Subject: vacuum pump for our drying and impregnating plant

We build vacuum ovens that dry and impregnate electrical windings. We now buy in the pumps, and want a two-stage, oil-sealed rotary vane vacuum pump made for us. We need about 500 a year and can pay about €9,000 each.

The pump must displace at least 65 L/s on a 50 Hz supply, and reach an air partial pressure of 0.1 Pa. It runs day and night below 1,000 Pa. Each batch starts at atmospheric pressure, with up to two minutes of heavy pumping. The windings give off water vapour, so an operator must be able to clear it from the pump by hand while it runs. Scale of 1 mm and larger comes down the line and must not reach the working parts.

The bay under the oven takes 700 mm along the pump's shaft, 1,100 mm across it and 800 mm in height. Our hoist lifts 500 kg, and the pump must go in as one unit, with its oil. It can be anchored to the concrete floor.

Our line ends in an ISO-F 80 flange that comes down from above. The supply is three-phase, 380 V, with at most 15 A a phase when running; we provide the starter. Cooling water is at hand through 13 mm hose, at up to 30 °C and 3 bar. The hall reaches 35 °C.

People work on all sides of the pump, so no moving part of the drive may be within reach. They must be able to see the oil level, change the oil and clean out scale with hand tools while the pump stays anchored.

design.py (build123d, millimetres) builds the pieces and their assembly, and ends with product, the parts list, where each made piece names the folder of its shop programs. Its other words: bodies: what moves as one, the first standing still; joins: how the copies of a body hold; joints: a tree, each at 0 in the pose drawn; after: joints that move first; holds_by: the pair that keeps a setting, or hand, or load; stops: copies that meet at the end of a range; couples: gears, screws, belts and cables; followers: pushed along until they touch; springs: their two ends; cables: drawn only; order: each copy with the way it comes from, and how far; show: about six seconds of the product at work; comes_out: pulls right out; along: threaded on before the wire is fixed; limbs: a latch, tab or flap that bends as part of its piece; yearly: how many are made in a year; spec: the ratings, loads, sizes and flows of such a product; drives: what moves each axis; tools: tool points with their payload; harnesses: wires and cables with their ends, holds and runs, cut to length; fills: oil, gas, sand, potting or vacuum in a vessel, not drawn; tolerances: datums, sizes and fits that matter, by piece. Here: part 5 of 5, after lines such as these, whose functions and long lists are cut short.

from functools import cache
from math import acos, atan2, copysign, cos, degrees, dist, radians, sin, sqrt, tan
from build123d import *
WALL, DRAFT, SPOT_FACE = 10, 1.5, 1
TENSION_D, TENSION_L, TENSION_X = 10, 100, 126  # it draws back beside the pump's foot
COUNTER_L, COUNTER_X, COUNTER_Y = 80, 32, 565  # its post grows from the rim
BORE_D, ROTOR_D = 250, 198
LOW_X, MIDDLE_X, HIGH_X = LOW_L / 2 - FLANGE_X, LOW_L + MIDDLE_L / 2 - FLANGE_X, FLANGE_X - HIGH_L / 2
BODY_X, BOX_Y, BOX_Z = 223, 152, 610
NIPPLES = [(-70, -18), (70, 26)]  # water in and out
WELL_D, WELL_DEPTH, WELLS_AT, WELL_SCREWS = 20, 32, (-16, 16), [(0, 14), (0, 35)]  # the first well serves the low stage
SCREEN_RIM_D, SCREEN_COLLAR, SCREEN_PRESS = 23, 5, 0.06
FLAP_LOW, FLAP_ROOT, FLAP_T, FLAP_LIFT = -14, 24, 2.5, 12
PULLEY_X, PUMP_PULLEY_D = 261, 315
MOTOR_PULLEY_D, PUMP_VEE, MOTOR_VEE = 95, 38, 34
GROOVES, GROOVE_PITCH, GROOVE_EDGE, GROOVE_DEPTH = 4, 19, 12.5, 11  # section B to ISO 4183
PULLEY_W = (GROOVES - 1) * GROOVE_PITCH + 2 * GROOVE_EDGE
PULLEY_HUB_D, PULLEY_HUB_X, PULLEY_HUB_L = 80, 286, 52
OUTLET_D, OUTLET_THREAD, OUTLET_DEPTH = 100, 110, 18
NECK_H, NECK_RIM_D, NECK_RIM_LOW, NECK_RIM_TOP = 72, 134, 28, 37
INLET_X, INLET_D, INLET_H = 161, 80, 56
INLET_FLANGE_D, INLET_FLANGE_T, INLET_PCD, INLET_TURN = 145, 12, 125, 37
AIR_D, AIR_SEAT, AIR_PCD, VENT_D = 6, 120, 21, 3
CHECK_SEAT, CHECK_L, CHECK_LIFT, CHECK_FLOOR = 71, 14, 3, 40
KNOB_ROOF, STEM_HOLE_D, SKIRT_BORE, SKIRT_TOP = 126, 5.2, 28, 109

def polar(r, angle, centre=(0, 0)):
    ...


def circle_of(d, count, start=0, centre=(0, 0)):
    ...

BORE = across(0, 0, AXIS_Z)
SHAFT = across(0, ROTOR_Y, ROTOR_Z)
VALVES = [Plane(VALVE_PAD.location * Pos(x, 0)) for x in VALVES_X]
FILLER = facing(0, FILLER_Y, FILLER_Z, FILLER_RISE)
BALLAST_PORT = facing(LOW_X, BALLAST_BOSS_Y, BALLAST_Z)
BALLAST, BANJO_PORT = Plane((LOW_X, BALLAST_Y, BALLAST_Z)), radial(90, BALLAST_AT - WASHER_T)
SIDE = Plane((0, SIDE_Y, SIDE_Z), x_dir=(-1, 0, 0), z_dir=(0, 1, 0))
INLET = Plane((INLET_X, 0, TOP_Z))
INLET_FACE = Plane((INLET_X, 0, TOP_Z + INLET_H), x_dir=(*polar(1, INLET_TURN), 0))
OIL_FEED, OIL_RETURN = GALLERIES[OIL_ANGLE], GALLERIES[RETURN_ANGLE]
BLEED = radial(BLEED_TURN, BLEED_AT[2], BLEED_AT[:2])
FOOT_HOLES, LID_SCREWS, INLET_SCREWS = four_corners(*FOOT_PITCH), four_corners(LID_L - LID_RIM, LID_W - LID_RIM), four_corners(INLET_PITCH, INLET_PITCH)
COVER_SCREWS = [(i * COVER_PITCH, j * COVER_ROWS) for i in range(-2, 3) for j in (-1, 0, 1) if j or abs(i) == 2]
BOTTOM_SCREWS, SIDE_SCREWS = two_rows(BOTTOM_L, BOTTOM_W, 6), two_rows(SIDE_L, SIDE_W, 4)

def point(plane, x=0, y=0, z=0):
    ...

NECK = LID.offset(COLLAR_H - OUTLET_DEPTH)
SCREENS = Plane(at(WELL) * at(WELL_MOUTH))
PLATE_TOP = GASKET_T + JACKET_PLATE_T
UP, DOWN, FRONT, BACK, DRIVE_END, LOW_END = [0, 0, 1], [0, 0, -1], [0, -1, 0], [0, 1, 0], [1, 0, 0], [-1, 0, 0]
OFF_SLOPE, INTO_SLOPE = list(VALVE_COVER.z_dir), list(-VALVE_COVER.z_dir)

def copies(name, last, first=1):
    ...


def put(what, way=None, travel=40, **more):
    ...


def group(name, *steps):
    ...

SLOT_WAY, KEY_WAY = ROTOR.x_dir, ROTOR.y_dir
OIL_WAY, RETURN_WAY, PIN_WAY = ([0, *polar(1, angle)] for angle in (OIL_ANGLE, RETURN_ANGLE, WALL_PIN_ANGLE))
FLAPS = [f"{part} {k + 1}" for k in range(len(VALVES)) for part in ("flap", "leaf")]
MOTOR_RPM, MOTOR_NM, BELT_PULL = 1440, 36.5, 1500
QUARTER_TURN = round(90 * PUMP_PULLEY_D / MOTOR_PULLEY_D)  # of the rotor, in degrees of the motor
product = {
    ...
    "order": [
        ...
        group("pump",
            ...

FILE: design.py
              put("Side gasket-1", BACK), put("Side plate-1", BACK), put(copies("Side screw", len(SIDE_SCREWS)), BACK),
              put(copies("Nipple washer", 2), BACK), put(copies("Water nipple", 2), BACK), put(["Cock body-1", "Cock plug-1"], FRONT, 120),
              put("Bleed washer-1", BLEED.z_dir), put("Bleed screw-1", BLEED.z_dir),
              put("Wall pin-1", PIN_WAY, 260), put("Middle wall-1", LOW_END, 150), put("Jet washer-1", UP, 200), put("Oil jet-1", UP, 220),
              put("@high rotor", DRIVE_END, 520),  # a strap round the rotor holds its vanes in until they have entered the bore
              put(copies("Feed O-ring", 3, 2), DRIVE_END), put("@high cover", DRIVE_END, 120), put(copies("Cover bolt", 12, 7), DRIVE_END, 60),
              put("Setting ring-1", DRIVE_END, 110), put(["Front bearing outer-1", "Front bearing inner-1"], DRIVE_END, 110),
              put("Seal sleeve-1", DRIVE_END, 80), put("@retainer", DRIVE_END, 80), put(copies("Retainer screw", 4), DRIVE_END),
              put("Lip seal-3", LOW_END, 150), put("Rear bearing inner-1", LOW_END),
              put("Rotor key-1", path=[list(KEY_WAY * 10), [-140, 0, 0]]), put("@low rotor", LOW_END, 150),
              put("Feed O-ring-1", LOW_END), put("@low cover", LOW_END, 60), put(copies("Cover bolt", 6), LOW_END, 60),
              # The pump is rolled until its rotors lie on foils of the sealing gap's thickness; so the covers are tightened, drilled through
              # into the body and reamed with it. The foils are then drawn out through the exhaust ports.
              put(copies("Cover dowel", 2), LOW_END, 50), put(copies("Cover dowel", 4, 3), DRIVE_END, 50),
              *[put(copies(name, count * len(VALVES)), OFF_SLOPE, 120) for name, count in (("Seat gasket", 1), ("Valve seat", 1), ("Seat screw", 2), ("Valve flap", 1), ("Flap spacer", 2), ("Valve leaf", 1), ("Valve stop", 1), ("Flap screw", 2))],
              put(copies("Jet washer", 3, 2), OFF_SLOPE, 120), put(copies("Oil jet", 3, 2), OFF_SLOPE, 120),
              put(copies("Feed O-ring", 5, 4), OFF_SLOPE, 120), put("@oil well", OFF_SLOPE, 120), put(copies("Well screw", 2), OFF_SLOPE, 120),
              put("Valve cover gasket-1", OFF_SLOPE), put("Valve cover-1", OFF_SLOPE), put(copies("Valve cover screw", len(COVER_SCREWS)), OFF_SLOPE), put("@sight glass", OFF_SLOPE),
              put("Sealing washer-1", FILLER.z_dir), put("Oil plug-1", FILLER.z_dir), put("Sealing washer-2", FRONT), put("Oil plug-2", FRONT),
              put("Splash baffle-1", path=[[0, 0, 10], [0, 50, 0], [0, 0, 200]]), put(copies("Baffle screw", 2), UP, 200),
              put("Lid gasket-1", UP), put("@lid", UP), put(copies("Lid screw", 4), UP),
              put("Exhaust neck-1", UP), put("Exhaust hood-1", UP, 50), put(copies("Hood screw", 3), UP),
              put("@strainer", UP, 150), put("Neck O-ring-1", UP), put("Inlet neck-1", UP), put(copies("Neck screw", 4), UP, 80),
              put("Inlet flange-1", UP), put("Snap ring-1", UP),
              *[put(copy, FRONT, 120) for copy in ("Sealing washer-3", "Ballast banjo-1", "Sealing washer-4", "Ballast bolt-1")],
              *[put(copy, UP, 50) for copy in ("Housing washer-1", "Ballast housing-1", "Check spring-1", "Check disc-1", "Seat washer-1", "Ballast seat-1", "Drag O-ring-1", "@knob")]),
        group("tensioner", put("Tension screw-1"), put("Tension lock nut-1", BACK, TENSION_L)),
        group("counter screw", put("Counter screw-1"), put("Tension lock nut-2", FRONT, COUNTER_L)),
        group("base",
              put("Base-1"), put("@tensioner", FRONT, TENSION_L), put("@counter screw", BACK, COUNTER_L), put(copies("Foot stud", 4), UP),
              put(["Motor case-1", "Motor shaft-1", "Motor fan-1", "Motor cowl-1", "Motor terminal board-1", *copies("Motor terminal", 3)], UP, 60),
              put("Motor shield-1", DRIVE_END, 200), put(copies("Motor bolt", 4), DOWN, 120), put(copies("Motor washer", 4), UP, 22), put(copies("Motor nut", 4), UP, 20),
              put("Corner washer-1", DOWN), put("Corner bolt-1", DOWN, 120), put("Corner washer-2", UP), put("Corner nut-1", UP)),
        put("@base"), put("@pump", UP, 300),
        *[put(f"{name}-{k}", path=[[0, 0, 22], [0, y, 0]] if y < 0 else [[0, 0, 22], [x / 2, 0, 0]]) for name in ("Foot washer", "Foot nut") for k, (x, y) in enumerate(FOOT_HOLES, 1)],
        put("Motor key-1", UP), put("Motor pulley-1", DRIVE_END, 100), put("Pulley set screw-1", UP),
        put("Pulley key-1", KEY_WAY), put("Pump pulley-1", DRIVE_END, 100), put("Pulley washer-1", DRIVE_END), put(copies("Pulley screw", 3), DRIVE_END),
        put("Cable gland-1", BACK), put("Lead clip-1", BACK), put("Clip screw-1", BACK),
        put([*copies("Terminal nut", 3), "Earth lock washer-1"], UP, 60), put("Earth screw-1", UP, 60), put("Motor box lid-1", UP),
        put(copies("Belt", GROOVES), in_place="wound"),  # endless belts, laid on with the motor slid in
        put("@guard", UP, 480), put(copies("Guard screw", 4), UP), put("Nip shield-1", path=[[0, 120, 0], [0, 0, 300]]), put("Nip shield-2", FRONT, 100), put(copies("Nip shield screw", 4), LOW_END),
        put("@guard floor", path=[[0, 0, -25], [120, 0, 0]]), put(copies("Guard floor screw", 4), DRIVE_END), put(copies("Guard floor screw", 7, 5), LOW_END),
        put("Centring ring-1", UP), put("Inlet O-ring-1", UP), put("Inlet blank-1", UP), put(copies("Inlet bolt", 4), UP),
        *[put(f"Inlet nut-{k}", path=[[0, 0, -18], [0, 5 * y, 0]]) for k, (_, y) in enumerate(circle_of(INLET_PCD, 4, INLET_TURN), 1)],
        put("Name plate-1", FRONT),
    ],
    "show": [
        {"move": {"ballast": 720, "ballast check": CHECK_LIFT}, "seconds": 1},
        *[{"move": {"motor": k * QUARTER_TURN, **dict.fromkeys(FLAPS, 0 if k % 2 else FLAP_LIFT)}, "seconds": 0.6, "steady": True} for k in range(1, 8)],
        {"move": {"ballast": 0, "ballast check": 0, "drain cock": 90}, "seconds": 1},
    ],
    "spec": {
        "grams": 400000,
        "size": [650, 908, 700],
        "volts": 380, "watts": 5500, "rpm": round(MOTOR_RPM * MOTOR_PULLEY_D / PUMP_PULLEY_D),  # the high stage sweeps 10 L a turn, 72 L/s
        "mates": [["Inlet flange-1", "ISO-F80 flange", point(INLET_FACE), UP], ["Side plate-1", "G3/8"]],
        "vacuum": ["Body-1", "Inlet neck-1", "High cover-1", "Low cover-1", "Middle wall-1"], "mbar": 0.0006,  # partial pressure, with the ballast shut
        "wetted": ["Body-1", "Middle wall-1", "High cover-1", "Low cover-1", *copies("Rotor half", 2), "Low rotor-1", *copies("High vane", 2), *copies("Low vane", 2), *copies("Valve flap", 4)],
        "meets": ["air", "water vapour", "mineral oil"], "range_c": [5, 80],
        "loads": [{"joint": "rotor", "newton_metres": round(MOTOR_NM * PUMP_PULLEY_D / MOTOR_PULLEY_D)},
                  {"on": "Pump pulley-1", "newtons": BELT_PULL, "way": BACK, "at": point(SHAFT, -PULLEY_HUB_D / 2, 0, PULLEY_X + PULLEY_W / 2)}],
        "flows": [
            {"of": "air", "bar": 1, "in": point(INLET, z=INLET_H / 2), "out": point(SHAFT, *polar(ROTOR_D / 2 + 8, 75), INLET_X), "bore": 1},  # through the strainer
            {"of": "air", "bar": 1, "in": point(SHAFT, *polar(ROTOR_D / 2 + 8, 225), HIGH_X), "out": point(SHAFT, *polar(ROTOR_D / 2 + 8, 75), LOW_X), "bore": 10},  # from stage to stage
            {"of": "air", "bar": 1, "in": point(VALVES[0], z=40), "out": point(NECK, OUTLET_D / 2, 0, NECK_H - 20), "bore": 15},  # past the baffles
            *[{"of": "mineral oil", "bar": 1, "in": point(SCREENS, well, 0, -SCREEN_COLLAR), "out": point(BORE, *OIL_FEED, s * (BODY_X - WALL / 2)), "bore": 2} for well, s in zip(WELLS_AT, (-1, 1))],  # from each well along its gallery
            {"of": "mineral oil", "bar": 1, "in": point(BORE, *OIL_FEED, BODY_X - WALL / 2), "out": point(BORE, *OIL_RETURN, MIDDLE_X + 10), "bore": 2},  # through the front bearing to the return jet
            {"of": "water", "bar": 3, "in": point(SIDE, *NIPPLES[0], PLATE_TOP + 38), "out": point(SIDE, *NIPPLES[1], PLATE_TOP + 38), "bore": 8},
            {"of": "air", "bar": 1, "in": point(BALLAST, AIR_PCD / 2, 0, KNOB_ROOF - 3), "out": point(BALLAST_PORT, z=-88), "open": {"ballast": 720, "ballast check": CHECK_LIFT}, "shut": {"ballast": 0}, "bore": 2},
        ],
    },
}
